**Background**

We are a start-up that sells automatic assembly to small hardware makers. Our first customers fit a roller and three springs into a bracket by hand. We need a six-axis arm on a pedestal, with a guarded cell beside it that feeds and assembles the brackets. First units must reach users soon, and we expect changes after them.

The bracket is 30 x 9 x 14 mm, with a 3.2 x 3 mm rebate along one side of its foot. Its roller (8 mm diameter, 6 mm wide) snaps in from above, 9 mm from the middle. Three 4 mm springs press onto studs 6 mm apart.

**Goals**

- One finished bracket every 12 s, from loose parts.
- Springs refilled without opening a guard.
- Payload 7 kg, gripper included.
- Brackets set down up to 1.0 m from the arm's axis, 850 mm above the floor; at least 300° of turn.
- Picks repeat within 0.1 mm.
- No cables outside the arm between base and wrist.

**Constraints**

- Twenty sets a year; build cost about EUR 90,000 each, with tooling spread over the first twenty.
- The cell rolls through a doorway 1.3 m wide and 2.4 m high.
- Cell and pedestal stand on 3.6 x 1.3 m of floor, without the arm's swing.
- Total mass under 750 kg.
- Tool flange to ISO 9409-1-40-4-M6.
- Supply: 230 V, single phase; shop air at 0.5 MPa.
- Axis limits to ISO 10218-1 and door interlocks to ISO 14119. An open door stops arm and cell.
- Dry indoor shop, 10 to 35 °C. The customer provides the fence round the arm. The arm's control cabinet is supplied separately.

---

**Who does the assembling**

Twelve seconds settles the layout. If the arm places one roller and three springs and then carries the bracket away, that is five moves; at about 3 s each they take 15 s. So the cell assembles and the arm only unloads. A dial with a nest at every station would be faster than I need and would multiply the precise parts. I use one nest on a ball screw stage with 635 mm of travel. It takes a bracket from a track, passes under three spring heads and three pushers, collects its roller, and returns to the arm. All this happens while the arm is away with the previous bracket. The planned moves add up to 8 s.

**Seven kilograms at full stretch**

The nest is 920 mm from the arm's axis. I make the upper arm 710 mm and the forearm 430 mm, with J2 set 60 mm forward, so the wrist reaches 1,200 mm. At the required 1.0 m the elbow is still bent by about 70°, well away from its straight position.

J2 works hardest. The payload at the tool face gives 7 x 9.81 x 1.23 = 84 N m. I estimate the arm beyond J2 at 38 kg, centred 0.67 m out, which adds 250 N m. The total is about 335 N m. A 3.8 N m servo through 3:1 gears and a 45:1 reducer gives 513 N m before losses, and I rate it at 430. The reducer is good for 490.

The other axes:

- J1's motor works against no weight. It has 385 N m continuous and 600 peak. The stretched arm has about 40 kg m², so it reaches 200°/s (3.5 rad/s) in 40 x 3.5 / 600 = 0.23 s.
- J3 needs about 70 N m and has 190.
- J5 has 17 N m, so with the wrist's own weight a full 7 kg must be centred within 0.23 m of its axis.
- J4 then sees the same 17 N m and has 33.
- J6 has 10 N m, enough for 7 kg held 0.14 m off its axis.

A motor in line with its reducer would be simpler, but it would block the axis and push the cables outside. J1 to J4 therefore have hollow reducers with the motor beside the axis. At J1 to J3 a spur pair joins them, and at J4 a belt does. The gears go before the reducer. Their 0.12 mm of backlash at 49.5 mm radius, divided by 40, moves a point 1.2 m out by 0.07 mm. After the reducer it would be 2.9 mm. J5 and J6 are driven by belts down the two prongs of the forearm.

The leads run on the axes and are gripped on both sides of J1 to J4. J1 twists them 170° over at least 0.6 m, or 283° a metre, against a rating of 360.

**Castings without expensive tools**

Base, shoulder, upper arm and its cover, elbow and forearm are sand cast in A356. Six die-casting tools at an assumed EUR 50,000 would add EUR 15,000 to each of twenty sets, and a change could scrap one. Sand patterns can be altered. They ask for 1.5° of draft, walls mostly 5 to 9 mm thick and machined seats. The shoulder, elbow and belt covers carry no load, so they are printed in PA12 without tools.

The drives of J1 to J4 are cartridges. Each turned 6061 housing carries reducer, motor and the seal between the links, is built on the bench and bolts in from outside. One can be changed without scrapping its casting.

**Stopping it**

Every motor of the arm has a spring-applied brake, and the arm's controller gives every axis a safety-rated soft limit. J1 to J3 also have solid stops. At J2 a lug on the upper arm carries two aluminium crush sleeves, 147 mm from the axis. Peak torque plus weight puts (800 + 335) / 0.147 = 7.7 kN on one sleeve, or 73 MPa on its 106 mm² of wall. In a crash it folds and is replaced. At J1 a steel post bends instead, and at J3 a polyurethane bumper meets a pin. The energy that sleeve and bumper absorb at full speed has to be worked out before release.

**Three loose parts, one attitude each**

Trays would need someone to fill them part by part. Vibratory bowls take loose parts and are bought tooled. In the bracket bowl a 3.0 x 2.5 mm rail passes only under the 3.2 x 3 mm rebate and pushes other attitudes off the ledge. Rollers arrive flat and are stood on their rims by a quarter-twist channel. Springs tangle, so they pass a separator before their bowls, then go up a hose by air to escapements that release them singly. Openings in the roof lie over the separators' hoppers, so springs go in with the doors shut.

A shuttle carries one roller aside and drops it into the bracket, and a small cylinder snaps it home. Position passes from nest to stage to table to tooling through 5 mm dowels. Each pair meets a hole and a slot, so spacing errors can't bind it.

**A frame that can be changed**

A welded frame is cheap, but each change means cutting. With walls thick enough for threads it is also too heavy: 60 x 60 x 4 mm steel tube weighs 7 kg/m and the aluminium profile I use 3.1 kg/m. Over about 45 m of frame, steel adds 175 kg and takes the set past 750 kg. The profiles are sawn, drilled and joined by M8 end screws. Panels are laser-cut sheet held in the slots by gaskets, except for the back one, which is screwed on. The pedestal stays welded steel, because there mass and stiffness help.

**Building and service**

The pedestal is welded and anchored. Its top is left as rolled, so the arm's foot is shimmed. The cartridges go into shoulder and elbow, and the forearm onto the elbow. Then base and upper arm are bolted to the shoulder and the elbow to the upper arm. The harness is laid before shoulder, upper arm and elbow get their covers. The cell is built from the bottom rails up. Lower panels go in before the rails above them, then deck, feeders, upper frame, table and roof. Jack studs level the tracks to the bowls.

**Check against the brief**

- 12 s a bracket: to be tested; 8 s is planned.
- Springs refilled with guards shut: met, through two 175 mm roof openings. Left bare, openings this wide would let a whole arm in toward the running separators, so a fixed grid of 3 mm stainless steel is bolted over each, with its nuts inside the guard. Its 30 mm holes stop hands but let small tangles of springs through. Larger ones are pulled apart on top of it, so filling takes a little longer. ISO 13857 asks for 120 mm behind round holes of this size, and the hoppers' necks begin 169 mm below the grids' upper faces. How far fingers reach through them is to be tested.
- 7 kg: met on drive ratings only for a load centred within 0.23 m of J5 and 0.14 m of J6. The fingers fitted here sit 0.30 m from J5, so a full load needs a shorter tool.
- 1.0 m at 850 mm height: met, 1.2 m with the tool plumb.
- 300° of turn: met, 340°.
- 0.1 mm repeat: to be tested at steady temperature. From 10 to 35 °C it is missed: 920 mm of aluminium grows by up to 920 x 25 x 0.000023 = 0.53 mm. The arm must find the nest afresh as it warms; that isn't in the model yet.
- Bought parts at 10 to 35 °C: not shown; their data sheets must be checked.
- No cables outside: met. Two 4 mm air tubes do loop outside at the wrist.
- Doorway: met, 1,146 mm over the door handles and 2,172 mm over the portal's guides.
- Floor: met, 3,210 x 1,146 mm from the main switch's handle to the pedestal's plate.
- 750 kg: to be tested. 670 kg is a rough estimate, and a sum of the parts comes close to the limit. If the full sum exceeds it, the pedestal's 77 kg floor plate must get thinner.
- Flange: met, four M6 on a 40 mm circle. The cell's 230 V: met, about 910 W of 2,300 at 10 A. At 0.5 MPa the cylinders push with 39 N less their springs; whether that seats the parts is to be tested. The supply of the arm's separate cabinet is to be tested: the motors total 3.4 kW, or 15 A before losses, so its supplier must confirm single phase.
- Axis limits and interlocks: coded door switches are fitted, and the soft limits lie in the separate cabinet. The complete safety function is to be tested with that cabinet and the customer's fence, which must also enclose the open table.
- EUR 90,000: not costed; quotes are needed first. Sand castings, printed covers, laser-cut plate, profile and bought feeders serve it.

Some weak spots stay open. J4 to J6 have no solid stop and depend on the cabinet's soft limits, still to be confirmed. The J1 post and J2 sleeves are spent in a hard crash. The elbow's J3 barrel is the likeliest place for a shrinkage void, so the first casting gets sectioned. The right bracket's centre of weight passes only 1.3 mm inside the edge of its sorting ledge, which must be remade slightly wider if good brackets fall. The hanger, spring locator and portal hose guides are provisions that take no part in this cycle; they go first if cost demands it.

design.py (build123d, millimetres) builds the pieces and their assembly, and ends with product, the parts list, where each made piece names the folder of its shop programs. Its other words: bodies: what moves as one, the first standing still; joins: how the copies of a body hold; joints: a tree, each at 0 in the pose drawn; stops: copies that meet at the end of a range; couples: gears, screws, belts and cables; cables: drawn only; order: each copy with the way it comes from, and how far; show: about six seconds of the product at work; stands: false if it is held, hung or bolted down; mounted: what a wall, door or bench holds; yearly: how many are made in a year; spec: the ratings, loads, sizes and flows of such a product; drives: what moves each axis; tools: tool points with their payload. Part 1 of 6:

FILE: design.py
"""Six-axis arm on its pedestal, with the cell that feeds and assembles roller brackets."""

import math
from bisect import bisect
from functools import cache
from itertools import accumulate
from typing import NamedTuple

from build123d import *


# ---------------------------------------------------------------- Axes
FOOT_Z = 610  # mounting face of the arm
J2_OUT, J2_UP = 60, 530  # J2 in front of J1 and above the mounting face
UPPER_ARM = 710  # J2 to J3
FOREARM = 430  # J3 to the wrist centre
WRIST = 90  # wrist centre to the tool face
LEAN = 47  # upper arm, forward of upright
DIP = 29  # forearm, below level
J2_RANGE, J3_RANGE = (-90, 135), (-80, 150)  # from upright, and from straight

# ---------------------------------------------------------------- Screws and holes
PITCH = {3: 0.5, 4: 0.7, 5: 0.8, 6: 1, 8: 1.25, 10: 1.5, 12: 1.75, 16: 2, 24: 3}
CLEAR = {3: 3.4, 4: 4.5, 5: 5.5, 6: 6.6, 8: 9, 10: 11, 16: 17.5}
SINK = {3: 6, 4: 8, 5: 10, 6: 11, 8: 14, 10: 18, 16: 28}
HEAD = {3: (5.5, 2.5), 4: (7, 3), 5: (8.5, 4), 6: (10, 5), 8: (13, 6), 10: (16, 8), 16: (24, 14)}  # ISO 4762: head, key
LEAD_IN = 0.8  # chamfer of every seat and spigot
SLIP = 0.04  # what a spigot is under its seat
TIGHT = 0.02  # what a dowel is pressed by
LOOSE = 0.02  # what the hole that finds a dowel is over it
SLOT_PLAY = 2  # what the slot that finds a second dowel is longer than wide
UP = (Align.CENTER, Align.CENTER, Align.MIN)
DOWN = (Align.CENTER, Align.CENTER, Align.MAX)
CENTRE = [(0, 0)]


class Holes(NamedTuple):
    """Like holes that enter one face. kind: cut (laser or as printed), drill, sink (flat floor), ream, slot (along x), tap or seat (H7, with a lead-in)."""

    kind: str
    face: Plane
    spots: list
    d: float
    depth: float
    through: bool = False
    fine: float = 0  # the pitch, if it isn't coarse


def sin(angle):
    return math.sin(math.radians(angle))


def cos(angle):
    return math.cos(math.radians(angle))


def at_angles(pcd, angles):
    return [(pcd / 2 * cos(a), pcd / 2 * sin(a)) for a in angles]


def bolt_circle(pcd, count, start=0):
    return at_angles(pcd, [start + 360 * k / count for k in range(count)])


def corners(dx, dy, x=0, y=0):
    return [(x + i * dx / 2, y + j * dy / 2) for i, j in ((-1, -1), (1, -1), (1, 1), (-1, 1))]


def around(centre, spots):
    return [(centre[0] + x, centre[1] + y) for x, y in spots]


def top(z, on=Plane.XY):
    """The face at z that looks along the z of its frame."""
    return on.offset(z)


def under(z, on=Plane.XY):
    """The face at z that looks the other way; its y is reversed."""
    return Plane(on.offset(z).origin, on.x_dir, -on.z_dir)


def radial(r, angle, z, x=0):
    """The face that looks outward from an upright axis at x."""
    return Plane((x + r * cos(angle), r * sin(angle), z), (0, 0, 1), (cos(angle), sin(angle), 0))


def flipped(spots):
    return [(x, -y) for x, y in spots]


def clearance(face, spots, size, depth, kind="drill"):
    return Holes(kind, face, spots, CLEAR[size], depth, True)


def counterbored(face, spots, size, sunk, depth):
    return [clearance(face, spots, size, depth), Holes("sink", face, spots, SINK[size], sunk)]


def located(face, spots, d, depth, through=False):
    """A round hole and a slot that points at it; they go onto two dowels whatever the error between these."""
    first, second = (face.from_local_coords(p) for p in spots)
    return [Holes("ream", face, spots[:1], d + LOOSE, depth, through), Holes("slot", Plane(second, first - second, face.z_dir), CENTRE, d + LOOSE, depth, through)]


def dowel_slot(wide):
    with BuildSketch() as slot:
        SlotCenterToCenter(SLOT_PLAY, wide)
    return slot.face()


def zero_hole(face):
    """Each axis has one in both its links. Pins in the two stand in line at its zero, which finds the motor's turn; the encoder gives the rest"""
    return Holes("drill", face, CENTRE, 3, 4)


def drill(*groups):
    """Takes holes out of the piece that is being built. A blind thread has its core drilled three pitches deeper."""
    tools = []
    for h in groups:
        r = h.d / 2
        if h.kind == "seat":
            wall = [(r + LEAD_IN, 0), (r, -LEAD_IN), (r, -h.depth)]
        elif h.kind == "tap" and not h.through:
            pitch = h.fine or PITCH[h.d]
            core, floor = r - pitch / 2, -h.depth - 3 * pitch
            wall = [(r, 0), (r, -h.depth), (core, -h.depth), (core, floor)]
        else:
            wall = [(r, 0), (r, -h.depth)]
        tool = Solid.revolve(Face(Wire.make_polygon([(x, 0, z) for x, z in [(0, 0), *wall, (0, wall[-1][1])]])), 360, Axis.Z)
        tool = Solid.extrude(dowel_slot(h.d), (0, 0, -h.depth)) if h.kind == "slot" else tool
        tools += [tool.moved(h.face.location * Pos(x, y)) for x, y in h.spots]
    if tools:
        add(tools, mode=Mode.SUBTRACT)


def eased(profile, size=LEAD_IN):
    """A turned outline (r, z), anticlockwise, with its square outside corners chamfered."""
    out = []
    for a, b, c in zip([profile[-1], *profile], profile, [*profile[1:], profile[0]]):
        u, v = Vector(b) - Vector(a), Vector(c) - Vector(b)
        if b[0] > 0 and u.cross(v).Z > 0 and abs(u.dot(v)) < 1e-6 and min(u.length, v.length) > 2.2 * size:
            out += [tuple(Vector(b) - u.normalized() * size)[:2], tuple(Vector(b) + v.normalized() * size)[:2]]
        else:
            out.append(b)
    return out


def turned(profile, *holes):
    """A piece turned about z from its outline (r, z), then drilled."""
    with BuildPart() as piece:
        with BuildSketch(Plane.XZ):
            Polygon(*profile, align=None)
        revolve(axis=Axis.Z)
        drill(*holes)
    return piece.part


def plate(outline, thickness, *holes):
    """A flat piece on z = 0, cut to a sketch, then drilled."""
    with BuildPart() as piece:
        extrude(outline, thickness, dir=(0, 0, 1))
        drill(*holes)
    return piece.part


def panel(x0, x1, y0, y1, radius=2, cut=0):
    """A rectangle with round, or cut, corners."""
    with BuildSketch() as sketch:
        with Locations(((x0 + x1) / 2, (y0 + y1) / 2)):
            Rectangle(x1 - x0, y1 - y0)
        chamfer(sketch.vertices(), cut) if cut else fillet(sketch.vertices(), radius)
    return sketch.sketch


def block(x0, x1, y0, y1, z0, z1, mode=Mode.ADD):
    with Locations((x0, y0, z0)):
        Box(x1 - x0, y1 - y0, z1 - z0, align=Align.MIN, mode=mode)


def pegs(face, spots, d, length, mode=Mode.ADD):
    """Cylinders that stand on a face."""
    add([Solid.make_cylinder(d / 2, length, face.shift_origin(face.from_local_coords(p))) for p in spots], mode=mode)


def beyond(face, reach=900):
    """All that lies in front of a face."""
    return Solid.make_box(2 * reach, 2 * reach, reach, face.shift_origin(face.from_local_coords((-reach, -reach))))


# ---------------------------------------------------------------- Sculpted bodies
def cross_section(x, y0, y1, z0, z1, n):
    """The outline across X at x, widest at z = 0. n: 2 an ellipse, 3 full, 6 nearly square."""
    y, half, edges = (y0 + y1) / 2, (y1 - y0) / 2, []
    for high in (z1, z0):
        turns = [k * math.pi / 400 for k in range(401)]
        rise = [abs(math.sin(t)) ** (2 / n) if 0 < k < 400 else 0 for k, t in enumerate(turns)]
        fine = [Vector(x, y + half * math.copysign(abs(math.cos(t)) ** (2 / n), math.cos(t)), high * r) for t, r in zip(turns, rise)]
        run = [0, *accumulate((b - a).length for a, b in zip(fine, fine[1:]))]
        spots = [(bisect(run, s := run[-1] * k / 12) - 1, s) for k in range(1, 12)]
        points = [fine[0], *(fine[i] + (fine[i + 1] - fine[i]) * ((s - run[i]) / (run[i + 1] - run[i])) for i, s in spots), fine[-1]]
        ways = [Vector(0, 0, way * high).normalized() * (run[-1] / 12) for way in (1, -1)]
        edges.append(Edge.make_spline(points, ways, parameters=list(range(13)), scale=False))
    return Wire(edges)


def even(rows, count=20):
    """Rows at even steps, on curves that pass through the given ones and never overshoot them."""
    steps = [math.hypot(b[0] - a[0], max(abs(v - u) for u, v in zip(a[1:5], b[1:5]))) for a, b in zip(rows, rows[1:])]
    rates = [[(v - u) / h for u, v in zip(a, b)] for a, b, h in zip(rows, rows[1:], steps)]
    slopes = [rates[0], *([2 * p * q / (p + q) if p * q > 0 else 0 for p, q in zip(a, b)] for a, b in zip(rates, rates[1:])), rates[-1]]
    out = []
    for i in range(count):
        s, k = i * sum(steps) / (count - 1), 0
        while k < len(steps) - 1 and s > steps[k]:
            s, k = s - steps[k], k + 1
        t, h = s / steps[k], steps[k]
        out.append([(1 + 2 * t) * (1 - t) ** 2 * a + t * (1 - t) ** 2 * h * p + t * t * (3 - 2 * t) * b + t * t * (t - 1) * h * q for a, b, p, q in zip(rows[k], rows[k + 1], slopes[k], slopes[k + 1])])
    return out


def body(rows, count=20):
    """A smooth solid along X through rows (x, y0, y1, z0, z1, n)."""
    return Solid.make_loft([cross_section(*row) for row in even(rows, count)])


def inside(rows, wall):
    """The rows of the room within a body."""
    slope = lambda k, i: (rows[min(k + 1, len(rows) - 1)][i] - rows[max(k - 1, 0)][i]) / (rows[min(k + 1, len(rows) - 1)][0] - rows[max(k - 1, 0)][0])
    return [(r[0], *(r[i] + wall * math.hypot(1, slope(k, i)) * (1 if i % 2 else -1) for i in range(1, 5)), r[5]) for k, r in enumerate(rows)]


# ---------------------------------------------------------------- Standard parts
def make_screw(size, length):
    head, key = HEAD[size]
    with BuildPart() as screw:
        Cylinder(head / 2, size, align=UP)
        Cylinder(size / 2, length, align=DOWN)
        with BuildSketch(top(size)):
            RegularPolygon(key / 2, 6, major_radius=False)
        extrude(amount=-size / 2, mode=Mode.SUBTRACT)
    return screw.part


def make_set_screw(size, length):
    with BuildPart() as screw:
        Cylinder(size / 2, length, align=DOWN)
        with BuildSketch():
            RegularPolygon(size / 4, 6, major_radius=False)
        extrude(amount=-size / 2, mode=Mode.SUBTRACT)
    return screw.part


def make_dowel(d, length):
    return turned(eased([(0, 0), (d / 2, 0), (d / 2, length), (0, length)], 0.5))


DIAMOND_UNDER, DIAMOND_LAND, DIAMOND_ACROSS = 0.02, 0.2, 0.7  # what its head is under its shank; each land and the width across the relief, in diameters


def make_diamond_pin(d, length):
    """Its lower half is pressed in. Its head bears only on two lands, on y, so it clocks a piloted flange and gives way toward the pilot."""
    r, head, land, across = d / 2, (d - DIAMOND_UNDER) / 2, DIAMOND_LAND * d / 2, DIAMOND_ACROSS * d / 2
    with BuildPart() as pin:
        add(turned(eased([(0, 0), (r, 0), (r, length / 2), (head, length / 2), (head, length), (0, length)], 0.5)))
        with BuildSketch(top(length / 2)):
            Circle(d)
            Polygon((across, 0), (land, head), (-land, head), (-across, 0), (-land, -head), (land, -head), align=None, mode=Mode.SUBTRACT)
        extrude(amount=length / 2, mode=Mode.SUBTRACT)
    return pin.part


def make_key(wide, length):
    """DIN 6885 form A."""
    with BuildPart() as key:
        with BuildSketch():
            SlotOverall(length, wide)
        extrude(amount=wide)
    return key.part


def ring(bore, outer, width):
    return turned(eased([(bore / 2, 0), (outer / 2, 0), (outer / 2, width), (bore / 2, width)], 0.3))


def make_lip_seal(shaft, seat, width):
    """DIN 3760 form A; its back is on z = width."""
    r, s = shaft / 2, seat / 2
    return turned([(s - 1.5, 0), (s, 0), (s, width), (r + 1, width), (r, width / 2), (r, width / 2 - 1), (r + 1.8, width / 2 - 1), (r + 2.4, width - 1.5), (s - 1.5, width - 1.5)])


def make_washer(bore, outer, thick):
    return turned([(bore / 2, 0), (outer / 2, 0), (outer / 2, thick), (bore / 2, thick)])


def make_thin_nut(size, flats, high):
    with BuildPart() as nut:
        with BuildSketch():
            RegularPolygon(flats / 2, 6, major_radius=False)
            Circle(size / 2, mode=Mode.SUBTRACT)
        extrude(amount=high)
    return nut.part


def make_plug(size, length, collar, high):
    """Screw plug with a collar and a hexagon socket."""
    with BuildPart() as plug:
        add(turned([(0, -length), (size / 2, -length), (size / 2, 0), (collar / 2, 0), (collar / 2, high), (0, high)]))
        with BuildSketch(top(high)):
            RegularPolygon(size / 4, 6, major_radius=False)
        extrude(amount=-high - 1, mode=Mode.SUBTRACT)
    return plug.part


LUG_T, LUG_TUBE, LUG_END = 1.7, 5.5, 18  # tube lug for M6; its wire leaves along x


def make_earth_lug():
    barrel = Plane((8, 0, LUG_TUBE / 2), z_dir=(1, 0, 0))
    with BuildPart() as lug:
        extrude(panel(-5, 10, -5, 5, 4.9), LUG_T)
        pegs(barrel, CENTRE, LUG_TUBE - 0.02, LUG_END - 8)
        pegs(top(2, barrel), CENTRE, 3.8, 8, Mode.SUBTRACT)
        Hole(3.2)
    return lug.part


CLIP_W, CLIP_T, CLIP_LINER, CLIP_SCREW = 15, 1, 1.8, 22.5  # P-clip; the bundle runs along y
TRUNK_CLIP, ARM_CLIP = 22, 16  # bores; fifteen leads pack to 22.1 at their tightest and ten to 16.7, so each liner squeezes its bundle


def clip_axis(bore):
    return bore / 2 + CLIP_LINER + CLIP_T


def make_cable_clip(bore):
    """Drawn closed, band and liner as one."""
    loop = Plane((0, -CLIP_W / 2, clip_axis(bore)), z_dir=(0, 1, 0))
    with BuildPart() as clip:
        extrude(panel(-4, CLIP_SCREW + CLIP_W / 2, -CLIP_W / 2, CLIP_W / 2, 3), 2 * CLIP_T)
        pegs(loop, CENTRE, 2 * clip_axis(bore) - 0.02, CLIP_W)
        pegs(loop, CENTRE, bore, CLIP_W, Mode.SUBTRACT)
        pegs(top(0), [(CLIP_SCREW, 0)], 6.4, 2 * CLIP_T, Mode.SUBTRACT)
    return clip.part


ENTRY, ENTRY_T, ENTRY_SCREWS, ENTRY_THREAD = (36, 72), 10, [(0, -31), (0, 31)], 7.5


def make_cable_entry(bundle):
    """A split frame whose insert grips each cable; it bridges the end of a cable sleeve."""
    wide, long = ENTRY
    with BuildPart() as entry:
        extrude(panel(-wide / 2, wide / 2, -long / 2, long / 2, 8), ENTRY_T)
        block(-wide, wide, -22, 22, 0, 1, Mode.SUBTRACT)
        Hole(bundle / 2)
        drill(clearance(top(ENTRY_T), ENTRY_SCREWS, 4, ENTRY_T))
    return entry.part


def make_standoff(size, length):
    """Hexagon standoff, male below z = 0 and female above."""
    with BuildPart() as post:
        with BuildSketch():
            RegularPolygon(0.9 * size, 6, major_radius=False)
        extrude(amount=length)
        Cylinder(size / 2, min(size + 3, 9), align=DOWN)
        drill(Holes("tap", top(length), CENTRE, size, 2 * size, True))
    return post.part


# ================================================================ Pedestal
FLOOR_PLATE, PLATE_T = 700, 20
ANCHORS = corners(530, 530)  # M16 floor anchors
POST, POST_WALL, POST_R = 80, 5, 8
POSTS = corners(210, 210)
POST_LENGTH = FOOT_Z - 2 * PLATE_T
TOP_PLATE = 350
FOOT_BOLTS = corners(260, 260)  # four M16
FOOT_DOWELS = [(-148, -95), (-148, 95)]
FLOOR_HOLES = [Holes("cut", top(PLATE_T), ANCHORS, 22, PLATE_T, True)]
TOP_HOLES = [Holes("tap", top(PLATE_T), FOOT_BOLTS, 16, PLATE_T, True), Holes("ream", top(PLATE_T), FOOT_DOWELS, 10 - TIGHT, 10)]


def make_floor_plate():
    half = FLOOR_PLATE / 2
    return plate(panel(-half, half, -half, half, cut=20), PLATE_T, *FLOOR_HOLES)


def make_pedestal_post():
    with BuildPart() as post:
        with BuildSketch():
            RectangleRounded(POST, POST, POST_R)
            RectangleRounded(POST - 2 * POST_WALL, POST - 2 * POST_WALL, POST_R - POST_WALL, mode=Mode.SUBTRACT)
        extrude(amount=POST_LENGTH)
    return post.part


def make_top_plate():
    """Left as rolled, since the welded pedestal is too tall for the mill; the arm's foot is shimmed on it"""
    half = TOP_PLATE / 2
    return plate(panel(-half, half, -half, half, cut=15), PLATE_T, *TOP_HOLES)


# ================================================================ Servo motors
class Servo(NamedTuple):
    """Flange face on z = 0, shaft along +z; stator, brake and encoder are lengths."""

    side: float
    spigot: float
    pcd: float
    screw: int
    flange: float
    stator: float
    brake: float
    encoder: float
    shaft: float
    reach: float
    key: float
    seal: float = 0  # seat of the lip seal that a motor is ordered with if its shaft stands in grease, DIN 3760


SERVO_1200 = Servo(80, 70, 90, 6, 8, 105, 40, 28, 16, 35, 5, 28)
SERVO_600 = Servo(60, 50, 70, 5, 7, 82, 32, 21, 11, 30, 4, 22)
SERVO_200 = Servo(60, 50, 70, 5, 7, 55, 32, 21, 11, 30, 4)
SERVO_100 = Servo(40, 30, 46, 4, 5, 50, 30, 18, 8, 25, 2)
MOTOR_SPIGOT, MOTOR_SEAL_T = 3, 7
KEY_HEIGHT, KEY_GAP = {5: 2.3, 4: 1.8, 2: 1}, 0.2  # DIN 6885: keyway in the hub, and the gap over the key


def fitted_key(shaft, key, z0, z1):
    """The key that comes with a bought shaft, on +x."""
    block(0, shaft / 2 + KEY_HEIGHT[key] - KEY_GAP, -key / 2, key / 2, z0, z1)


def keyway(shaft, key, z0, z1):
    block(0, shaft / 2 + KEY_HEIGHT[key], -key / 2, key / 2, z0, z1, Mode.SUBTRACT)


def motor_bolts(m, x=0):
    return [(x + u, v) for u, v in bolt_circle(m.pcd, 2 if m.side == 40 else 4, 45)]


def motor_section(m):
    """The corners are relieved for the screws and their driver."""
    with BuildSketch() as section:
        Rectangle(m.side, m.side)
        with Locations(*bolt_circle(m.pcd + m.side / 2, 4, 45)):
            Circle(m.side / 4 + HEAD[m.screw][0] / 2 + 1, mode=Mode.SUBTRACT)
    return section.sketch


def motor_sockets(m):
    """Outer ends of the keyed plugs for power and brake, and for the encoder; their leads leave along x."""
    return (m.side / 8, 0.7 * m.side, -m.stator - m.brake / 2), (m.side / 9, 0.58 * m.side, -m.stator - m.brake - m.encoder / 2)


def make_servo_stator(m):
    with BuildPart() as case:
        extrude(panel(-m.side / 2, m.side / 2, -m.side / 2, m.side / 2, m.side / 8), -m.flange)
        extrude(motor_section(m), -m.stator)
        Cylinder((m.spigot - SLIP) / 2, MOTOR_SPIGOT, align=UP)
        Hole(m.shaft / 2 + 0.05)
        pegs(top(15 - m.stator), CENTRE, m.side / 2 + 1, m.stator - 30, Mode.SUBTRACT)
        drill(clearance(top(0), motor_bolts(m), m.screw, m.flange))
        if m.seal:
            drill(Holes("sink", top(MOTOR_SPIGOT), CENTRE, m.seal, MOTOR_SEAL_T))
    return case.part


def make_servo_rotor(m):
    with BuildPart() as rotor:
        pegs(top(-m.stator - m.brake), CENTRE, m.shaft, m.stator + m.brake + m.reach)
        pegs(top(15.1 - m.stator), CENTRE, m.side / 2, m.stator - 30.2)
        fitted_key(m.shaft, m.key, 8, m.reach - 2)
    return rotor.part


def make_servo_brake(m):
    x, y, z = motor_sockets(m)[0]
    with BuildPart() as brake:
        extrude(top(-m.stator) * motor_section(m), -m.brake)
        block(-x, x, 0, y, z - m.side / 7, z + m.side / 7)
        Hole(m.shaft / 2 + 0.05)
    return brake.part


def make_servo_encoder(m):
    x, y, z = motor_sockets(m)[1]
    with BuildPart() as cap:
        pegs(under(-m.stator - m.brake), CENTRE, 0.75 * m.side, m.encoder)
        fillet(cap.edges().sort_by(Axis.Z)[0], 3)
        block(-x, x, 0, y, z - m.encoder / 4, z + m.encoder / 4)
        pegs(under(-m.stator - m.brake), CENTRE, m.shaft + 1, 1, Mode.SUBTRACT)
    return cap.part


# ================================================================ Hollow reducers of J1 to J4
class Reducer(NamedTuple):
    """The flange seats on z = 0; the output looks up, the hollow input shaft down."""

    flange: float
    flange_t: float
    pcd: float
    screw: int
    body: float
    depth: float
    out_z: float
    out_d: float
    pilot: float
    out_pcd: float
    out_screw: int
    dowel: int
    bore: float
    in_d: float
    in_pcd: float
    in_screw: int
    ratio: int


CYCLOID_50 = Reducer(222, 18, 204, 10, 182, 28, 36, 160, 100, 130, 10, 8, 46, 74, 60, 5, 40)
CYCLOID_50_SLOW = CYCLOID_50._replace(ratio=45)
CYCLOID_20 = Reducer(160, 14, 146, 6, 130, 22, 30, 112, 70, 92, 8, 6, 36, 58, 48, 4, 40)
WAVE_25 = Reducer(115, 9, 102, 4, 90, 27, 21, 76, 44, 60, 5, 4, 27, 44, 36, 3, 50)
BOLTS = 8  # on each flange and output
INPUT_END = 6  # stands out of the case
PILOT = 3  # length of a link's pilot
RUN = 0.1  # gap between the parts of a unit


def case_bolts(r):
    return bolt_circle(r.pcd, BOLTS, 180 / BOLTS)


def output_bolts(r):
    return bolt_circle(r.out_pcd, BOLTS, 180 / BOLTS)


def input_bolts(r):
    return bolt_circle(r.in_pcd, 4, 45)


def output_holes(r):
    return [Holes("tap", top(r.out_z), output_bolts(r), r.out_screw, 2 * r.out_screw, True), Holes("ream", top(r.out_z), [(r.out_pcd / 2, 0)], r.dowel + LOOSE, r.dowel + 1)]


def input_holes(r):
    return [Holes("tap", under(-r.depth - INPUT_END), input_bolts(r), r.in_screw, 10, True)]


def make_reducer_case(r):
    b, shaft, end, out = r.body / 2 - SLIP / 2, r.bore / 2 + 4 + RUN, r.in_d / 2 + RUN, r.out_d / 2 + RUN
    outline = [(end, -r.depth), (b, -r.depth), (b, 0), (r.flange / 2, 0), (r.flange / 2, r.flange_t), (b, r.flange_t), (b, r.out_z - 1), (out, r.out_z - 1), (out, 2), (shaft, 2), (shaft, 6 - r.depth), (end, 6 - r.depth)]
    return turned(eased(outline), clearance(top(r.flange_t), case_bolts(r), r.screw, r.flange_t))


def make_reducer_output(r):
    shaft, floor = r.bore / 2 + 4 + RUN, r.out_z - PILOT - 1
    outline = [(shaft, 2 + RUN), (r.out_d / 2, 2 + RUN), (r.out_d / 2, r.out_z), (r.pilot / 2, r.out_z), (r.pilot / 2, floor), (r.bore / 2, floor), (r.bore / 2, floor - 3), (shaft, floor - 3)]
    return turned(eased(outline), *output_holes(r))


def make_reducer_input(r):
    low, step, high = -r.depth - INPUT_END, 6 - r.depth - RUN, r.out_z - PILOT - 4 - RUN
    return turned(eased([(r.bore / 2, low), (r.in_d / 2, low), (r.in_d / 2, step), (r.bore / 2 + 4, step), (r.bore / 2 + 4, high), (r.bore / 2, high)], 0.5), *input_holes(r))


# ================================================================ Drive cartridges; the rim of each housing is the ring between two links
class Drive(NamedTuple):
    """Heights are those of its reducer."""

    reducer: Reducer
    motor: Servo
    rim: float  # diameter of the ring
    rim_from: float
    rim_to: float
    spigot: float
    pcd: float
    screw: int
    grip: float  # under the heads of the rim's screws
    hub: float  # over the wear ring of the next link, on which the seal runs
    hub_t: float
    seal: float
    sleeve: float
    motor_z: float
    module: float = 0  # none: a belt
    teeth: tuple = ()
    gear_t: float = 0
    dowel: float = 180  # angle in the rim
    phase: float = 180 / BOLTS  # angle of the rim's first screw
    stops: tuple = ()  # angles of the stop pins in the rim
    blocks: tuple = ()  # angles of the stop blocks in the rim
    clip: tuple = ()  # where a cable clip stands on its back
    entry: bool = False  # a cable entry and a cable guide lie on its back


# On J3 a bumper behind the upper arm runs round the ring and meets one of two pins just past the range
STOP_PIN, BUMPER, BUMPER_GAP, OVERRUN = 16, (30, 32), 1, 2  # the bumper's diameter and length; degrees past the range
BUMPER_ANGLE = 164  # from the line of the upper arm
# On J2 a lug behind the upper arm carries two crush sleeves, each of which meets a steel block that is let into the ring.
CRUSH_D, CRUSH_WALL, CRUSH_LENGTH, CRUSH_FLOOR = 24, 1.5, 45, 4
CRUSH_HOLE = clearance(under(0), CENTRE, 6, CRUSH_FLOOR)
CRUSH_R, CRUSH_ANGLE = 147, 35  # from J2 to a sleeve's axis; from the lug to the block that it meets
J2_BLOCK, J2_BLOCK_T, J2_BLOCK_SEAT, J2_BLOCK_PLAY, J2_BLOCK_SUNK = 40, 30, 125, 0.1, 8  # square bar; the floor of its groove lies so far from J2
J2_BLOCK_SCREWS = [(0, -10), (0, 10)]
J2_BLOCK_HOLES = counterbored(top(J2_BLOCK), J2_BLOCK_SCREWS, 8, J2_BLOCK_SUNK, J2_BLOCK)
J2_MOTOR = 125  # forward of upright
J2_BLOCKS = (J2_RANGE[1] - J2_MOTOR + OVERRUN + CRUSH_ANGLE, J2_RANGE[0] - J2_MOTOR - OVERRUN - CRUSH_ANGLE + 360)
GUIDE_SCREW = (24, 70)  # on the back of the J3 housing


def bumper_radius(rim):
    return (rim + BUMPER[0]) / 2 + BUMPER_GAP


def with_stops(d, low, high):
    """A drive whose bumper runs between two angles of its rim."""
    past = OVERRUN + math.degrees(math.asin((BUMPER[0] + STOP_PIN) / 2 / bumper_radius(d.rim)))
    return d._replace(stops=(round(low - past), round(high + past)))


DRIVE_1 = Drive(CYCLOID_50, SERVO_1200, 264, -7, 50, 232, 250, 6, 27, 200, 22, 225, 42, -66, 1.5, (22, 66), 18)
DRIVE_2 = DRIVE_1._replace(reducer=CYCLOID_50_SLOW, rim_from=16, phase=sum(J2_BLOCKS) / 2, blocks=J2_BLOCKS, clip=(-11, 100))
DRIVE_3 = with_stops(Drive(CYCLOID_20, SERVO_600, 200, -1, 44, 172, 186, 5, 25, 140, 20, 165, 32, -56, 1.25, (20, 60), 15, dowel=270, entry=True), *[BUMPER_ANGLE - 180 - a for a in J3_RANGE[::-1]])
DRIVE_4 = Drive(WAVE_25, SERVO_200, 184, 18, 33, 160, 172, 4, 10, 100, 17, 120, 23, -62)
SEAL_T, SLEEVE_SEAL_T = 10, 7
GEAR_ROOM_FLOOR = 12
J4_HOUSING_END = -12
J4_POSTS = at_angles(136, (60, 115, 245, 300))
GREASE_PLUG = (8, 8, 12, 3)  # DIN 908 M8 x 1
SLEEVE_FLANGE, SLEEVE_FLANGE_T, SLEEVE_SLIP = 11, 3, 0.1
EARTH_AT = (0, 44)  # on the back of a hub
BACKLASH = 0.06  # off each gear's teeth
LINK_GAP = 1
CARTRIDGE_SLIP = 0.14  # what a housing is under its seat
WEAR_WALL, WEAR_TIGHT = 4, 0.08  # the wear rings are warmed and pressed on
SEAL_LEAD, SLEEVE_LEAD = (1.5, 5), (0.7, 2.5)  # DIN 3760: the cones that open the lips, deep and long


def gear_centres(d):
    return d.module * sum(d.teeth) / 2


def rim_bolts(d):
    return bolt_circle(d.pcd, BOLTS, d.phase)


def rim_dowel(d):
    return at_angles(d.pcd, [d.dowel])


def rim_holes(d):
    """From outside: the zero hole, and the seats of the stop pins between the reducer's flange and the seal."""
    r = d.reducer
    z, wall = (r.flange_t + d.rim_to - SEAL_T) / 2, (d.rim - r.flange) / 2
    return [zero_hole(radial(d.rim / 2, 0, d.rim_to - 5)), *[Holes("ream", radial(d.rim / 2, a, z), CENTRE, STOP_PIN - TIGHT, wall, True) for a in d.stops]]


def block_seats(d):
    """The floors of the grooves that take the stop blocks' side load."""
    return [radial(J2_BLOCK_SEAT, a, (d.rim_from + d.rim_to) / 2) for a in d.blocks]


def block_holes(d):
    """They open into the grease, so their screws go in with thread sealant."""
    return [Holes("tap", seat, J2_BLOCK_SCREWS, 8, J2_BLOCK_SEAT - d.reducer.flange / 2 + 1, True) for seat in block_seats(d)]


def grease_ports(d):
    """One fills the gear room, the other vents it."""
    return at_angles(0.7 * d.reducer.body, (105, 255))


def sleeve_screws(d):
    return at_angles(d.sleeve + SLEEVE_FLANGE + 2, (0, 180))


def housing_outline(d):
    r, seal_z = d.reducer, d.rim_to - SEAL_T
    end, s, room = d.motor_z if d.module else J4_HOUSING_END, (d.spigot - CARTRIDGE_SLIP) / 2, r.flange / 2 + 0.5
    outside = [(s, end), (s, d.rim_from), (d.rim / 2, d.rim_from), (d.rim / 2, d.rim_to)]
    bore = [(d.seal / 2, d.rim_to), (d.seal / 2, seal_z), (room, seal_z), (room, 0), (r.body / 2, 0)]
    if not d.module:
        return eased([*outside, *bore, (r.body / 2, end)])
    floor, a, b = end + GEAR_ROOM_FLOOR, d.sleeve / 2 + 1, d.sleeve / 2 + 5
    return eased([*outside, *bore, (r.body / 2, floor), (a, floor), (a, end + SLEEVE_SEAL_T), (b, end + SLEEVE_SEAL_T), (b, end)])


def housing_holes(d):
    r, m, rim = d.reducer, d.motor, d.rim_to - d.rim_from
    holes = [*counterbored(top(d.rim_to), rim_bolts(d), d.screw, rim - d.grip, rim), Holes("ream", top(d.rim_to), rim_dowel(d), d.screw + LOOSE, rim, True)]
    if not d.module:
        return [*holes, Holes("tap", under(J4_HOUSING_END), case_bolts(r), r.screw, -J4_HOUSING_END, True), Holes("tap", under(J4_HOUSING_END), J4_POSTS, 5, 10)]
    c, back = gear_centres(d), under(d.motor_z)
    near, far = ([p for p in motor_bolts(m, c) if (p[0] > c) == side] for side in (False, True))
    if d.clip:
        holes.append(Holes("tap", back, flipped([d.clip]), 6, 11))
    if d.entry:
        holes += [Holes("tap", back, ENTRY_SCREWS, 4, ENTRY_THREAD), Holes("tap", back, [GUIDE_SCREW], 6, 12)]
    return [*holes, Holes("tap", top(0), case_bolts(r), r.screw, 2.2 * r.screw), Holes("seat", back, [(c, 0)], m.spigot, MOTOR_SPIGOT + 1), Holes("sink", back, [(c, 0)], m.side / 2, GEAR_ROOM_FLOOR + 1, True),
            Holes("tap", back, near, m.screw, GEAR_ROOM_FLOOR, True), Holes("tap", back, far, m.screw, GEAR_ROOM_FLOOR + 2), Holes("tap", back, grease_ports(d), GREASE_PLUG[0], GEAR_ROOM_FLOOR, True, 1)]


def make_drive_housing(d):
    half = (J2_BLOCK + J2_BLOCK_PLAY) / 2
    with BuildPart() as housing:
        add(turned(housing_outline(d)))
        for seat in block_seats(d):
            extrude(seat * panel(-J2_BLOCK_T, J2_BLOCK_T, -half, half), J2_BLOCK, mode=Mode.SUBTRACT)
        drill(*housing_holes(d), *rim_holes(d), *block_holes(d))
    return housing.part


def make_j2_stop_block():
    with BuildPart() as stop:
        Box(J2_BLOCK_T, J2_BLOCK, J2_BLOCK, align=UP)
        drill(*J2_BLOCK_HOLES)
    return stop.part


def crush_outline():
    r, bore = CRUSH_D / 2, CRUSH_D / 2 - CRUSH_WALL
    return eased([(0, 0), (r, 0), (r, CRUSH_LENGTH), (bore, CRUSH_LENGTH), (bore, CRUSH_FLOOR), (0, CRUSH_FLOOR)], 0.3)


def make_crush_sleeve():
    return turned(crush_outline(), CRUSH_HOLE)


def cartridge_seat(d, seat, depth):
    """What a casting has for a cartridge."""
    face = top(d.rim_from, seat)
    return [Holes("seat", face, CENTRE, d.spigot, depth, True), Holes("tap", face, rim_bolts(d), d.screw, 3 * d.screw), Holes("ream", face, rim_dowel(d), d.screw - TIGHT, d.screw)]


def ring_seat(d):
    return d.hub - 2 * WEAR_WALL + WEAR_TIGHT


def wear_ring_outline(d, stock=0):
    """stock: left for grinding."""
    (deep, long), low, high = SEAL_LEAD, d.reducer.out_z, d.rim_to + LINK_GAP
    bore, track = d.hub / 2 - WEAR_WALL, d.hub / 2
    return [(bore - stock, low), (track - deep, low), (track + stock, low + long * (1 + stock / deep)), (track + stock, high), (bore + LEAD_IN, high), (bore - stock, high - LEAD_IN - stock)]


def make_wear_ring(d):
    """The hardened and ground track of a hub seal"""
    return turned(wear_ring_outline(d))


def hub_outline(d):
    """The turned end of a link: pilot, face and the seat of the wear ring."""
    r, p, seat = d.reducer, (d.reducer.pilot - SLIP) / 2, ring_seat(d) / 2
    return [(0, r.out_z - PILOT), (p - LEAD_IN, r.out_z - PILOT), (p, r.out_z - PILOT + LEAD_IN), (p, r.out_z), (seat - LEAD_IN, r.out_z), (seat, r.out_z + LEAD_IN), (seat, d.rim_to + LINK_GAP)]


def hub(d, seat):
    return turned([*hub_outline(d), (0, d.rim_to + LINK_GAP)]).moved(seat.location)


def hub_back(d, seat):
    return top(d.reducer.out_z + d.hub_t, seat)


def hub_holes(d, seat, sunk=2):
    """Bolt circle, dowel and the seat of the cable sleeve; heads and flange bear on one spot face."""
    r, face = d.reducer, under(d.reducer.out_z, seat)
    return [clearance(face, output_bolts(r), r.out_screw, d.hub_t + sunk), Holes("sink", top(sunk, hub_back(d, seat)), CENTRE, r.out_pcd + SINK[r.out_screw] + 2, sunk), Holes("tap", hub_back(d, seat), sleeve_screws(d), 3, 8),
            Holes("seat", under(r.out_z - PILOT, seat), CENTRE, d.sleeve + 2, d.hub_t + PILOT, True), Holes("ream", face, [(r.out_pcd / 2, 0)], r.dowel - TIGHT, r.dowel)]


def earth_hole(d, seat):
    return Holes("tap", hub_back(d, seat), [EARTH_AT], 6, 12)


def sleeve_outline(d, stock=0):
    """It slips into the hub and is screwed down by its flange. In a gear room its end is a seal's track; stock."""
    r, a, (deep, long) = d.reducer, d.sleeve / 2, SLEEVE_LEAD
    collar, seat, rim = r.out_z + d.hub_t, a + 1 - SLEEVE_SLIP / 2, a + SLEEVE_FLANGE
    tube = [(a, d.motor_z), (a, r.out_z - 1)]
    if d.module:
        tube = [(a - deep, d.motor_z), (a + stock, d.motor_z + long * (1 + stock / deep)), (a + stock, r.out_z - 1 + 3 * stock / (seat - a))]
    return eased([(a - 2, d.motor_z), *tube, (seat, r.out_z + 2), (seat, collar), (rim, collar), (rim, collar + SLEEVE_FLANGE_T), (a - 2, collar + SLEEVE_FLANGE_T)], 0.5)


def sleeve_holes(d):
    return [clearance(top(SLEEVE_FLANGE_T, hub_back(d, Plane.XY)), sleeve_screws(d), 3, SLEEVE_FLANGE_T)]


def make_cable_sleeve(d):
    return turned(sleeve_outline(d), *sleeve_holes(d))


def involute(teeth, radius, pitch_radius, thinner):
    """Half the angle that a tooth takes at a radius."""
    base = pitch_radius * cos(20)
    roll = lambda r: math.tan(a := math.acos(min(base / r, 1))) - a
    return math.pi / (2 * teeth) - thinner / (2 * pitch_radius) + roll(pitch_radius) - roll(radius)


def gear_section(module, teeth):
    """Involute teeth, the first on +x."""
    pitch = module * teeth / 2
    root, tip = pitch - 1.25 * module, pitch + module
    start = max(root, pitch * cos(20))
    edges = []
    for k in range(teeth):
        at = lambda r, side, n=k: Vector(r, 0).rotate(Axis.Z, 360 * n / teeth + side * math.degrees(involute(teeth, r, pitch, BACKLASH)))
        for side in (-1, 1):
            edges.append(Edge.make_three_point_arc(at(start, side), at((start + tip) / 2, side), at(tip, side)))
            if start > root:
                edges.append(Edge.make_line(at(root, side), at(start, side)))
        edges += [Edge.make_line(at(tip, -1), at(tip, 1)), Edge.make_line(at(root, 1), at(root, -1, k + 1))]
    return Face(Wire(edges))


def gear_outline(d):
    """z = 0 is the face toward the motor; the recess takes the reducer's input end."""
    r, tip = d.reducer, d.module * (d.teeth[1] + 2) / 2
    recess = r.in_d / 2 + 0.01
    return eased([(r.bore / 2, 0), (tip, 0), (tip, d.gear_t), (recess, d.gear_t), (recess, d.gear_t - PILOT), (r.bore / 2, d.gear_t - PILOT)], 0.3)


def gear_holes(d):
    return counterbored(under(0), input_bolts(d.reducer), d.reducer.in_screw, d.reducer.in_screw + 1, d.gear_t - PILOT)


def make_centre_gear(d):
    r = d.reducer
    with BuildPart() as gear:
        extrude(gear_section(d.module, d.teeth[1]), d.gear_t, dir=(0, 0, 1))
        drill(Holes("drill", top(d.gear_t), CENTRE, r.bore, d.gear_t), Holes("sink", top(d.gear_t), CENTRE, r.in_d + 0.02, PILOT), *gear_holes(d))
    return gear.part


PINION_HUB = 10


def pinion_outline(d):
    tip, boss = d.module * (d.teeth[0] + 2) / 2, math.floor(d.module * (d.teeth[0] - 2.5)) / 2
    end, bore = d.motor.reach - MOTOR_SPIGOT - 1, d.motor.shaft / 2 + 0.01
    return eased([(bore, 0), (boss, 0), (boss, PINION_HUB), (tip, PINION_HUB), (tip, end), (bore, end)], 0.4)


def pinion_holes(d):
    boss = max(r for r, z in pinion_outline(d) if z < 1)
    return [Holes("tap", Plane((-boss, 0, PINION_HUB / 2), z_dir=(-1, 0, 0)), CENTRE, 3, boss - d.motor.shaft / 2 + 0.5, True)]


def make_pinion(d):
    m = d.motor
    with BuildPart() as pinion:
        add(turned(pinion_outline(d)))
        extrude(gear_section(d.module, d.teeth[0]), m.reach, dir=(0, 0, 1), mode=Mode.INTERSECT)
        keyway(m.shaft, m.key, 0, m.reach)
        drill(*pinion_holes(d))
    return pinion.part


# ================================================================ Base
DRAFT = 1.5
BASE_H, BASE_R, BASE_WALL = 256, 153, 8  # BASE_R: at the foot
BASE_SHOULDER = 14  # chamfer round its top
FOOT, FOOT_T = 330, 20
BASE_SEAT = Plane((0, 0, BASE_H + DRIVE_1.rim_to + LINK_GAP), (1, 0, 0), (0, 0, -1))
BASE_CEILING = BASE_SEAT.origin.Z - CYCLOID_50.out_z - DRIVE_1.hub_t - 2
PAD_X, PAD_W, PAD_H = 153, 170, 196  # the connector box at the back
PAD_FACE = Plane((PAD_X, 0, 118), (0, 1, 0), (1, 0, 0))
PAD_FLOOR = 40  # where its machined seat begins
PAD_WINDOW = (134, 112, 11)  # wide, high, corner radius
PAD_SCREWS = corners(148, 120)
TYPE_FACE = Plane((0, -146, 205), (1, 0, 0), (0, -1, 0))
STOP_FACE = Plane((-141, 0, 170), (0, -1, 0), (-1, 0, 0))  # floor of the groove that takes the stop's side load
STOP_BAR, STOP_PLAY, STOP_FOOT = 20, 0.2, -45
STOP_GROOVE = (STOP_FOOT - 6, 90, 5.5)  # from, to, corner radius
FLAT_H = 42  # twice what the type plate's flat reaches below its screws; it runs out at the top
TYPE_SCREWS = [(-14, 0), (14, 0)]
STOP_SCREWS = [(0, -28), (0, 28)]
BASE_CLIP, BASE_CLIP_POST = (40, -CLIP_SCREW), 70  # on the back of the hub
BASE_ZERO = zero_hole(Plane((0, 136, BASE_H - 3), (1, 0, 0), (0, 1, 1)))
BASE_HOLES = [*hub_holes(DRIVE_1, BASE_SEAT), earth_hole(DRIVE_1, BASE_SEAT), clearance(under(0), FOOT_BOLTS, 16, FOOT_T + 2), Holes("sink", top(FOOT_T + 2), FOOT_BOLTS, SINK[16], 2), Holes("ream", under(0), FOOT_DOWELS, 10.1, FOOT_T + 2, True),
              Holes("tap", PAD_FACE, PAD_SCREWS, 5, 10), Holes("tap", TYPE_FACE, TYPE_SCREWS, 4, 17, True), Holes("tap", STOP_FACE, STOP_SCREWS, 8, 18, True), Holes("tap", hub_back(DRIVE_1, BASE_SEAT), [BASE_CLIP], 6, 11)]


def taper(height):
    return height * math.tan(math.radians(DRAFT))


def stop_groove(start, end, radius):
    half = (STOP_BAR + STOP_PLAY) / 2
    return panel(-half, half, start, end, radius)


def base_skin(stock=0):
    """stock: what the casting has on its machined faces."""
    foot_top, rim = FOOT_T + 2, BASE_R - taper(BASE_H - BASE_SHOULDER)
    with BuildPart() as skin:
        extrude(top(-stock) * panel(-FOOT / 2, FOOT / 2, -FOOT / 2, FOOT / 2, cut=14), foot_top + stock, taper=DRAFT)
        add(turned([(0, 5), (BASE_R + 9, 5), (BASE_R + 8, foot_top + 1), (BASE_R + 2, foot_top + 5), (BASE_R - taper(foot_top + 12), foot_top + 12), (rim, BASE_H - BASE_SHOULDER), (rim - BASE_SHOULDER - stock, BASE_H + stock), (0, BASE_H + stock)]))
        extrude(top(5) * panel(60, PAD_X + 7, -PAD_W / 2 - 3, PAD_W / 2 + 3, 6), PAD_H - 5, taper=DRAFT)
    return skin.part


def base_room(stock=0):
    r = BASE_R - BASE_WALL + taper(stock)
    with BuildPart() as room:
        with Locations((0, 0, -stock)):
            Cone(r, r - taper(BASE_CEILING + stock), BASE_CEILING + stock, align=UP)
        fillet(room.edges().sort_by(Axis.Z)[-1], 10)
        extrude(top(-stock) * panel(60, PAD_X - 5, -PAD_W / 2 + 17, PAD_W / 2 - 17, 8), PAD_H - 12 + stock, taper=DRAFT)
        for face, behind, half in ((TYPE_FACE, 4, 6), (STOP_FACE, 1.5, 8.5)):  # ribs behind the flat and the groove
            rib = Plane(face.origin - face.z_dir * behind - Vector(0, 0, face.origin.Z + stock + 1), face.x_dir, (0, 0, 1))
            extrude(rib * panel(-18, 18, -half, half, 4), BASE_H, taper=-DRAFT, mode=Mode.SUBTRACT)
    return room.part


def make_base():
    with BuildPart() as base:
        add(base_skin())
        add(hub(DRIVE_1, BASE_SEAT))
        add(base_room(), mode=Mode.SUBTRACT)
        block(PAD_X, FOOT, -PAD_W, PAD_W, PAD_FLOOR, BASE_H, Mode.SUBTRACT)
        wide, high, radius = PAD_WINDOW
        extrude(PAD_FACE * panel(-wide / 2, wide / 2, -high / 2, high / 2, radius), -20, mode=Mode.SUBTRACT)
        extrude(TYPE_FACE * panel(-60, 60, -FLAT_H / 2, BASE_H), 10, mode=Mode.SUBTRACT)
        extrude(STOP_FACE * stop_groove(*STOP_GROOVE), STOP_BAR, mode=Mode.SUBTRACT)
        drill(*BASE_HOLES, BASE_ZERO)
    return base.part


# Connector plate, heavy-duty multipole connector, encoder battery
LID_T = 4
SOCKET_AT = (-17, 28)
SOCKET = (94, 58, 28)  # the hood's length and width; height of the bulkhead housing
SOCKET_CUT, SOCKET_FLANGE, SOCKET_SCREWS = (82, 35), (113, 43, 4.5), corners(103, 32)  # heavy-duty connector size 16B
AIR_PORTS = [(26, -36), (48, -36)]
PORT_IN, PORT_OUT = 10, 14
BOARD, BOARD_T, BOARD_AT, BOARD_POST = (56, 36), 1.6, (-30, -33), 10
BOARD_SCREWS = [(-23, 0), (23, 0)]
CELL_PLUGS, FEED_PLUG = [(12, -7), (12, 7)], (-12, 0)
CELLS_AT = (48, 24)
CELL_SCREWS = [(0, -19), (0, 19)]
LID_HOLES = [clearance(top(LID_T), PAD_SCREWS, 5, LID_T, "cut"), Holes("tap", top(LID_T), around(SOCKET_AT, SOCKET_SCREWS), 4, LID_T, True), Holes("cut", top(LID_T), AIR_PORTS, 10.5, LID_T, True),
             Holes("tap", top(LID_T), around(BOARD_AT, BOARD_SCREWS) + around(CELLS_AT, CELL_SCREWS), 3, LID_T, True)]

def make_connector_plate():
    (x, y), (long, wide) = SOCKET_AT, SOCKET_CUT
    return plate(panel(-81, 81, -68, 68, 5) - panel(x - long / 2, x + long / 2, y - wide / 2, y + wide / 2), LID_T, *LID_HOLES)


def make_connector_socket():
    (long, _, high), (flange, wide, thick) = SOCKET, SOCKET_FLANGE
    with BuildPart() as socket:
        extrude(panel(-flange / 2, flange / 2, -wide / 2, wide / 2, 4), thick)
        extrude(panel(-long / 2, long / 2, -wide / 2, wide / 2, 4), high)
        block(-39, 39, -17, 17, -12, 0)  # the insert, with its crimp contacts
        drill(clearance(top(thick), SOCKET_SCREWS, 4, thick))
        with Locations((-long / 2 - 3, 0, high - 6), (long / 2 + 3, 0, high - 6)):  # latches
            Box(6, 22, 12)
    return socket.part


def make_connector_hood():
    long, wide, high = SOCKET
    with BuildPart() as hood:
        with BuildSketch(Plane.YZ):
            Polygon((-wide / 2, high), (wide / 2, high), (wide / 2, 85), (wide / 2 - 14, 128), (-wide / 2, 128), align=None)
        extrude(amount=long / 2, both=True)
        fillet(hood.edges().filter_by(Axis.X), 4)
        with BuildSketch(top(78)):  # seam between its two shells
            Rectangle(long + 2, wide + 2)
            RectangleRounded(long - 2, wide - 2, 1, mode=Mode.SUBTRACT)
        extrude(amount=1.5, mode=Mode.SUBTRACT)
        pegs(Plane((0, -wide / 2, 100), z_dir=(0, -1, 0)), CENTRE, 32, 16)  # gland of the controller's lead
    return hood.part


def make_air_port():
    return turned([(2, -PORT_IN), (5, -PORT_IN), (5, 0), (7, 0), (7, 6), (5.5, 6), (5.5, PORT_OUT), (2, PORT_OUT)])


def make_battery_board():
    return plate(panel(-BOARD[0] / 2, BOARD[0] / 2, -BOARD[1] / 2, BOARD[1] / 2), BOARD_T, Holes("drill", top(BOARD_T), BOARD_SCREWS, 3.2, BOARD_T, True))


def make_battery_pack():
    with BuildPart() as pack:
        extrude(panel(-14, 14, -24, 24), 2)
        block(-14, 14, -13, 13, 0, 16)
        drill(clearance(top(2), CELL_SCREWS, 3, 2))
    return pack.part


TYPE_T = 4
TYPE_HOLES = [clearance(top(TYPE_T), TYPE_SCREWS, 4, TYPE_T, "cut")]
STOP_HOLES = [clearance(top(STOP_BAR), STOP_SCREWS, 8, STOP_BAR)]
STOP_TOP, STOP_TIP, STOP_NECK, BUFFER_H, BUFFER_WALL = 176, 12, 30, 26, 5.5
DOG_T, DOG_H, DOG_SCREWS, DOG_SUNK = 25, 36, [(0, -8.5), (0, 8.5)], 8
DOG_TAIL = (3, 9, 73)  # inner and outer face, length: it hangs over the ring and passes inside the stop
DOG_BACK = Plane((DOG_T, 0, STOP_BAR / 2), (0, 0, -1), (1, 0, 0))
DOG_HOLES = counterbored(DOG_BACK, DOG_SCREWS, 8, DOG_SUNK, DOG_T)


def make_type_plate():
    return plate(panel(-48, 48, -19, 19, 3), TYPE_T, *TYPE_HOLES)


def make_stop_block():
    """Stands at the front of the base. It springs back from the peak torque of J1 (4 kN); at 8 kN it bends, takes up a crash at full speed (245 J) in 31 mm, and is then renewed"""
    side = [(STOP_BAR / 2, STOP_FOOT), (STOP_BAR / 2, STOP_TOP - BUFFER_H - STOP_NECK), (STOP_TIP / 2, STOP_TOP - BUFFER_H - 1), (STOP_TIP / 2, STOP_TOP)]
    with BuildSketch() as outline:
        Polygon(*side, *[(-x, y) for x, y in side[::-1]], align=None)
        fillet(outline.vertices(), 1)
    return plate(outline.sketch, STOP_BAR, *STOP_HOLES)


def make_stop_buffer():
    half = STOP_TIP / 2
    with BuildPart() as cap:
        block(-half - BUFFER_WALL, half + BUFFER_WALL, STOP_TOP - BUFFER_H, STOP_TOP + 2, -2, STOP_BAR + 2)
        block(-half, half, 0, STOP_TOP, 0, STOP_BAR, Mode.SUBTRACT)
    return cap.part


def make_stop_dog():
    """Seen from its side. Its head lies in a groove of the shoulder, and is struck level with its screws."""
    (inner, outer, long), half = DOG_TAIL, DOG_H / 2
    with BuildSketch() as side:
        Polygon((0, -half), (inner, -half), (inner, -long), (outer, -long), (outer, -DOG_H), (DOG_T, -half), (DOG_T, half), (0, half), align=None)
        fillet(side.vertices(), 0.8)
    return plate(side.sketch, STOP_BAR, *DOG_HOLES)


# ================================================================ Shoulder; its origin is on J1, in the face that takes the J1 cartridge
SHOULDER_Z = BASE_H + LINK_GAP + DRIVE_1.rim_to - DRIVE_1.rim_from  # above the mounting face
J2_Z = J2_UP - SHOULDER_Z
BARREL_R, BARREL_FACE, BARREL_END, BARREL_BACK = 138, -134, 135, 166
COLLAR_R, COLLAR_H = 134, 38
WALL = 7
SEAT_1 = Plane((0, 0, DRIVE_1.rim_from), (0, 1, 0), (0, 0, -1))
SEAT_2 = Plane((-J2_OUT, BARREL_FACE + DRIVE_2.rim_from, J2_Z), (-sin(J2_MOTOR), 0, cos(J2_MOTOR)), (0, -1, 0))
MITRE = Plane((0, 88, J2_Z), (1, 0, 0), (0, 1, 1))  # seat of the cover
MITRE_SCREWS = [(-125, -153), (5, -153), (-183, 0), (63, 0), (-154, 94), (80, 95)]
DOG_FACE, DOG_GROOVE = Plane((COLLAR_R - 4, 0, DOG_H / 2), (0, 1, 0), (1, 0, 0)), (-DOG_H / 2 - 8, DOG_H / 2 + 3, 3.2)
SHOULDER_CLIP_POST = 35  # on the back of the J2 cartridge
EYE_FACE = Plane((-J2_OUT, -70, J2_Z + BARREL_R + 1), (1, 0, 0), (0, 0, 1))  # thread for the lifting eye, plugged
SEAT_DEPTH = 26
SHOULDER_HOLES = [*cartridge_seat(DRIVE_1, SEAT_1, 64), *cartridge_seat(DRIVE_2, SEAT_2, SEAT_DEPTH + 4), Holes("tap", MITRE, MITRE_SCREWS, 4, 9), Holes("tap", DOG_FACE, DOG_SCREWS, 8, 18, True),
                  Holes("sink", EYE_FACE, CENTRE, 20, 4), Holes("tap", top(-4, EYE_FACE), CENTRE, 12, 16, True)]
COVER_WALL, COVER_H = 3, 60
COVER_ROWS = [(0, 1), (14, 0.96), (32, 0.89), (48, 0.81), (56, 0.74), (COVER_H, 0.62)]  # height, size
COVER_OUTLINE = [(-60, -193), (-100, -185), (-135, -162), (-162, -131), (-180, -94), (-191, -54), (-196, -12), (-194, 29), (-187, 53), (-175, 72), (-166, 95), (-148, 108), (-120, 110), (-78, 110),
                 (-37, 110), (5, 110), (46, 110), (85, 104), (90, 70), (82, 28), (76, -13), (71, -54), (60, -94), (42, -131), (15, -162), (-20, -185)]
COVER_MIDDLE = (-50, -20)
COVER_GRIP = 8  # under the heads of a cover's screws


@cache
def shoulder_body(wall=0, stock=0):
    """Barrel, leaning neck and motor bay, before the mitre is cut; with a wall, the room inside."""
    r, front = BARREL_R - wall, BARREL_FACE - stock + (SEAT_DEPTH if wall else 0)
    lean = Vector(-J2_OUT, 0, J2_Z - COLLAR_H).normalized()
    with BuildPart() as shoulder:
        with BuildSketch(Plane((-J2_OUT, 0, J2_Z), (1, 0, 0), (0, 0, 1))):
            Polygon((0, front), (r - taper(-front), front), (r, 0), (r - taper(BARREL_END - wall), BARREL_END - wall), (0, BARREL_END - wall), align=None)
        revolve(axis=Axis((-J2_OUT, 0, J2_Z), (0, 1, 0)))
        with BuildSketch(top(COLLAR_H)):
            Circle(COLLAR_R - wall)
        with BuildSketch(Plane((-J2_OUT, 0, J2_Z), (lean.Z, 0, -lean.X), lean)):
            Ellipse(r - 3, COLLAR_R - 8 - (SEAT_DEPTH - 6 if wall else 0))
        loft(ruled=True)
        if not wall:
            pegs(top(-stock), CENTRE, 2 * COLLAR_R, COLLAR_H + stock)
        with BuildPart(mode=Mode.PRIVATE) as bay:
            with BuildSketch(Plane.XZ) as side:
                Polygon((-133, 44), (133, 44), (58, J2_Z + 70), (-196, J2_Z), align=None)
                fillet(side.vertices(), 32)
                if wall:
                    offset(amount=-wall)
            extrude(amount=wall - BARREL_BACK, taper=DRAFT)
            fillet(bay.faces().sort_by(Axis.Y)[-1].edges(), 18 - wall)
        add(bay.part)
    return shoulder.part


def shoulder_room():
    with BuildPart() as room:
        add(shoulder_body(WALL))
        pegs(under(6, MITRE), flipped(MITRE_SCREWS), 17, 22, Mode.SUBTRACT)
        pegs(under(0, EYE_FACE), CENTRE, 30, 19, Mode.SUBTRACT)
    return room.part


def make_shoulder():
    with BuildPart() as shoulder:
        add(shoulder_body())
        add(shoulder_room(), mode=Mode.SUBTRACT)
        add(beyond(MITRE), mode=Mode.SUBTRACT)
        extrude(DOG_FACE * stop_groove(*DOG_GROOVE), 5, mode=Mode.SUBTRACT)
        drill(*SHOULDER_HOLES)
    return shoulder.part


def shoulder_dome(wall=0):
    """In the frame of the mitre."""
    middle, wires = Vector(COVER_MIDDLE), []
    for high, size in COVER_ROWS:
        points = [middle + (Vector(p) - middle) * size for p in COVER_OUTLINE]
        points = [p - (p - middle).normalized() * wall * (1 + high / COVER_H) + Vector(0, 0, high * (1 - wall / COVER_H)) for p in points]
        wires.append(Wire([Edge.make_spline(points, periodic=True, parameters=list(range(len(points) + 1)))]))
    return Solid.make_loft(wires)


def cover_bosses(skin, room, face, spots, size):
    """A shell with a sunk seat for each screw."""
    with BuildPart() as hollow:
        add(room)
        pegs(top(-1, face), spots, size, 200, Mode.SUBTRACT)
    with BuildPart() as cover:
        add(skin)
        add(hollow.part, mode=Mode.SUBTRACT)
        drill(clearance(top(COVER_GRIP, face), spots, 4, COVER_GRIP))
        pegs(top(COVER_GRIP, face), spots, SINK[4] + 0.5, 200, Mode.SUBTRACT)
    return cover.part


def make_shoulder_cover():
    return cover_bosses(shoulder_dome(), shoulder_dome(COVER_WALL), Plane.XY, MITRE_SCREWS, 16)


# ================================================================ Upper arm; x runs from J2 to J3, z = 0 is the seat of its cover
ARM_FACE_Y = -232
ARM_R2, ARM_R3, ARM_WAIST = 106, 87, 71  # half widths
WAIST_FROM, WAIST_TO = 275, 535
ARM_SEAT_2 = Plane((0, 0, ARM_FACE_Y - SEAT_2.origin.Y))
ELBOW_FACE = -98
SEAT_3 = Plane((0, ELBOW_FACE + DRIVE_3.rim_from, 0), (-1, 0, 0), (0, -1, 0))  # in the elbow
ARM_SEAT_3 = Plane((UPPER_ARM, 0, ARM_FACE_Y - SEAT_3.origin.Y))
ARM_DEEP_2 = -(ARM_SEAT_2.origin.Z + DRIVE_2.rim_to + LINK_GAP)
ARM_DEEP_3 = -(ARM_SEAT_3.origin.Z + DRIVE_3.rim_to + LINK_GAP)
ARM_DEEP_WAIST, ARM_DEEP_END = 45, 64
ARM_WALL, ARM_COVER_H, ARM_COVER_WALL = 7, 20, 5
ARM_SCREWS = [(x, side * (64 if x < 200 else 57)) for x in range(160, 561, 100) for side in (-1, 1)]  # put in from behind
ARM_DOWELS = [(70, 78), (640, -63)]  # the cover finds them with a hole and a slot
ARM_JACKS, JACK_THREAD = [(244, 57), (544, -57)], 16  # two of the cover's screws, put in here from behind, push it off its dowels
ARM_BOSSES = ARM_SCREWS + ARM_DOWELS + ARM_JACKS
ARM_GRIP, ARM_DOWEL, ARM_BOSS = 30, 8, 10
ARM_RIBS = (310, 410)
HARNESS_Z = -12  # the bundle lies in a clip on each rib
CLIP_BOSSES, CLIP_FACE = [(x, -CLIP_SCREW) for x in ARM_RIBS], top(HARNESS_Z - clip_axis(ARM_CLIP))
BUMPER_BOSS, BUMPER_DEEP, BUMPER_GRIP = 38, 26, 0.5  # the bush is so much smaller than its pin
BUMPER_FACE = Plane(ARM_SEAT_3.location * Rot(0, 0, BUMPER_ANGLE) * Pos(bumper_radius(DRIVE_3.rim), 0, DRIVE_3.rim_to + 3) * Rot(180, 0, 0))
LUG_SPAN, LUG_RIB, LUG_RIB_TOP, LUG_STOCK = (140, 172), 16, -30, 3  # the lug of the J2 stop, and the rib that ties it to both walls
CRUSH_Z, CRUSH_BACK = (DRIVE_2.rim_from + DRIVE_2.rim_to) / 2, J2_BLOCK / 2 + CRUSH_LENGTH
LUG_FACE, LUG_FLAT = top(CRUSH_Z - CRUSH_D / 2 - 2, ARM_SEAT_2), CRUSH_D + 6  # its end, and the length of the flats on which the sleeves stand
CRUSH_FACES = [Plane(ARM_SEAT_2.location * Rot(0, 0, side * CRUSH_ANGLE) * Plane((CRUSH_R, -side * CRUSH_BACK, CRUSH_Z), (0, 0, 1), (0, side, 0)).location) for side in (-1, 1)]
CRUSH_HOLES = [Holes("tap", face, CENTRE, 6, 14) for face in CRUSH_FACES]
ARM_HOLES = [*hub_holes(DRIVE_2, ARM_SEAT_2), *hub_holes(DRIVE_3, ARM_SEAT_3), earth_hole(DRIVE_2, ARM_SEAT_2), Holes("tap", CLIP_FACE, CLIP_BOSSES, 6, 12),
             clearance(top(0), ARM_SCREWS, 6, ARM_GRIP + 1), Holes("sink", under(-ARM_DEEP_END), flipped(ARM_SCREWS), SINK[6], ARM_DEEP_END - ARM_GRIP),
             Holes("ream", top(0), ARM_DOWELS, ARM_DOWEL - TIGHT, ARM_DOWEL), Holes("ream", BUMPER_FACE, CENTRE, STOP_PIN - TIGHT, BUMPER_DEEP),
             Holes("tap", top(0), ARM_JACKS, 6, JACK_THREAD, True), Holes("sink", under(-ARM_DEEP_END), flipped(ARM_JACKS), SINK[6], ARM_DEEP_END - JACK_THREAD)]
ARM_ZEROS = [zero_hole(radial(ARM_R2 - 1, J2_MOTOR, 5 - ARM_DEEP_2)), zero_hole(radial(ARM_R3 - 2, 270, 5 - ARM_DEEP_3, UPPER_ARM))]  # upper arm upright, elbow square
ARM_COVER_HOLES = [Holes("tap", under(0), flipped(ARM_SCREWS), 6, 12), *located(under(0), flipped(ARM_DOWELS), ARM_DOWEL, ARM_DOWEL + 1)]
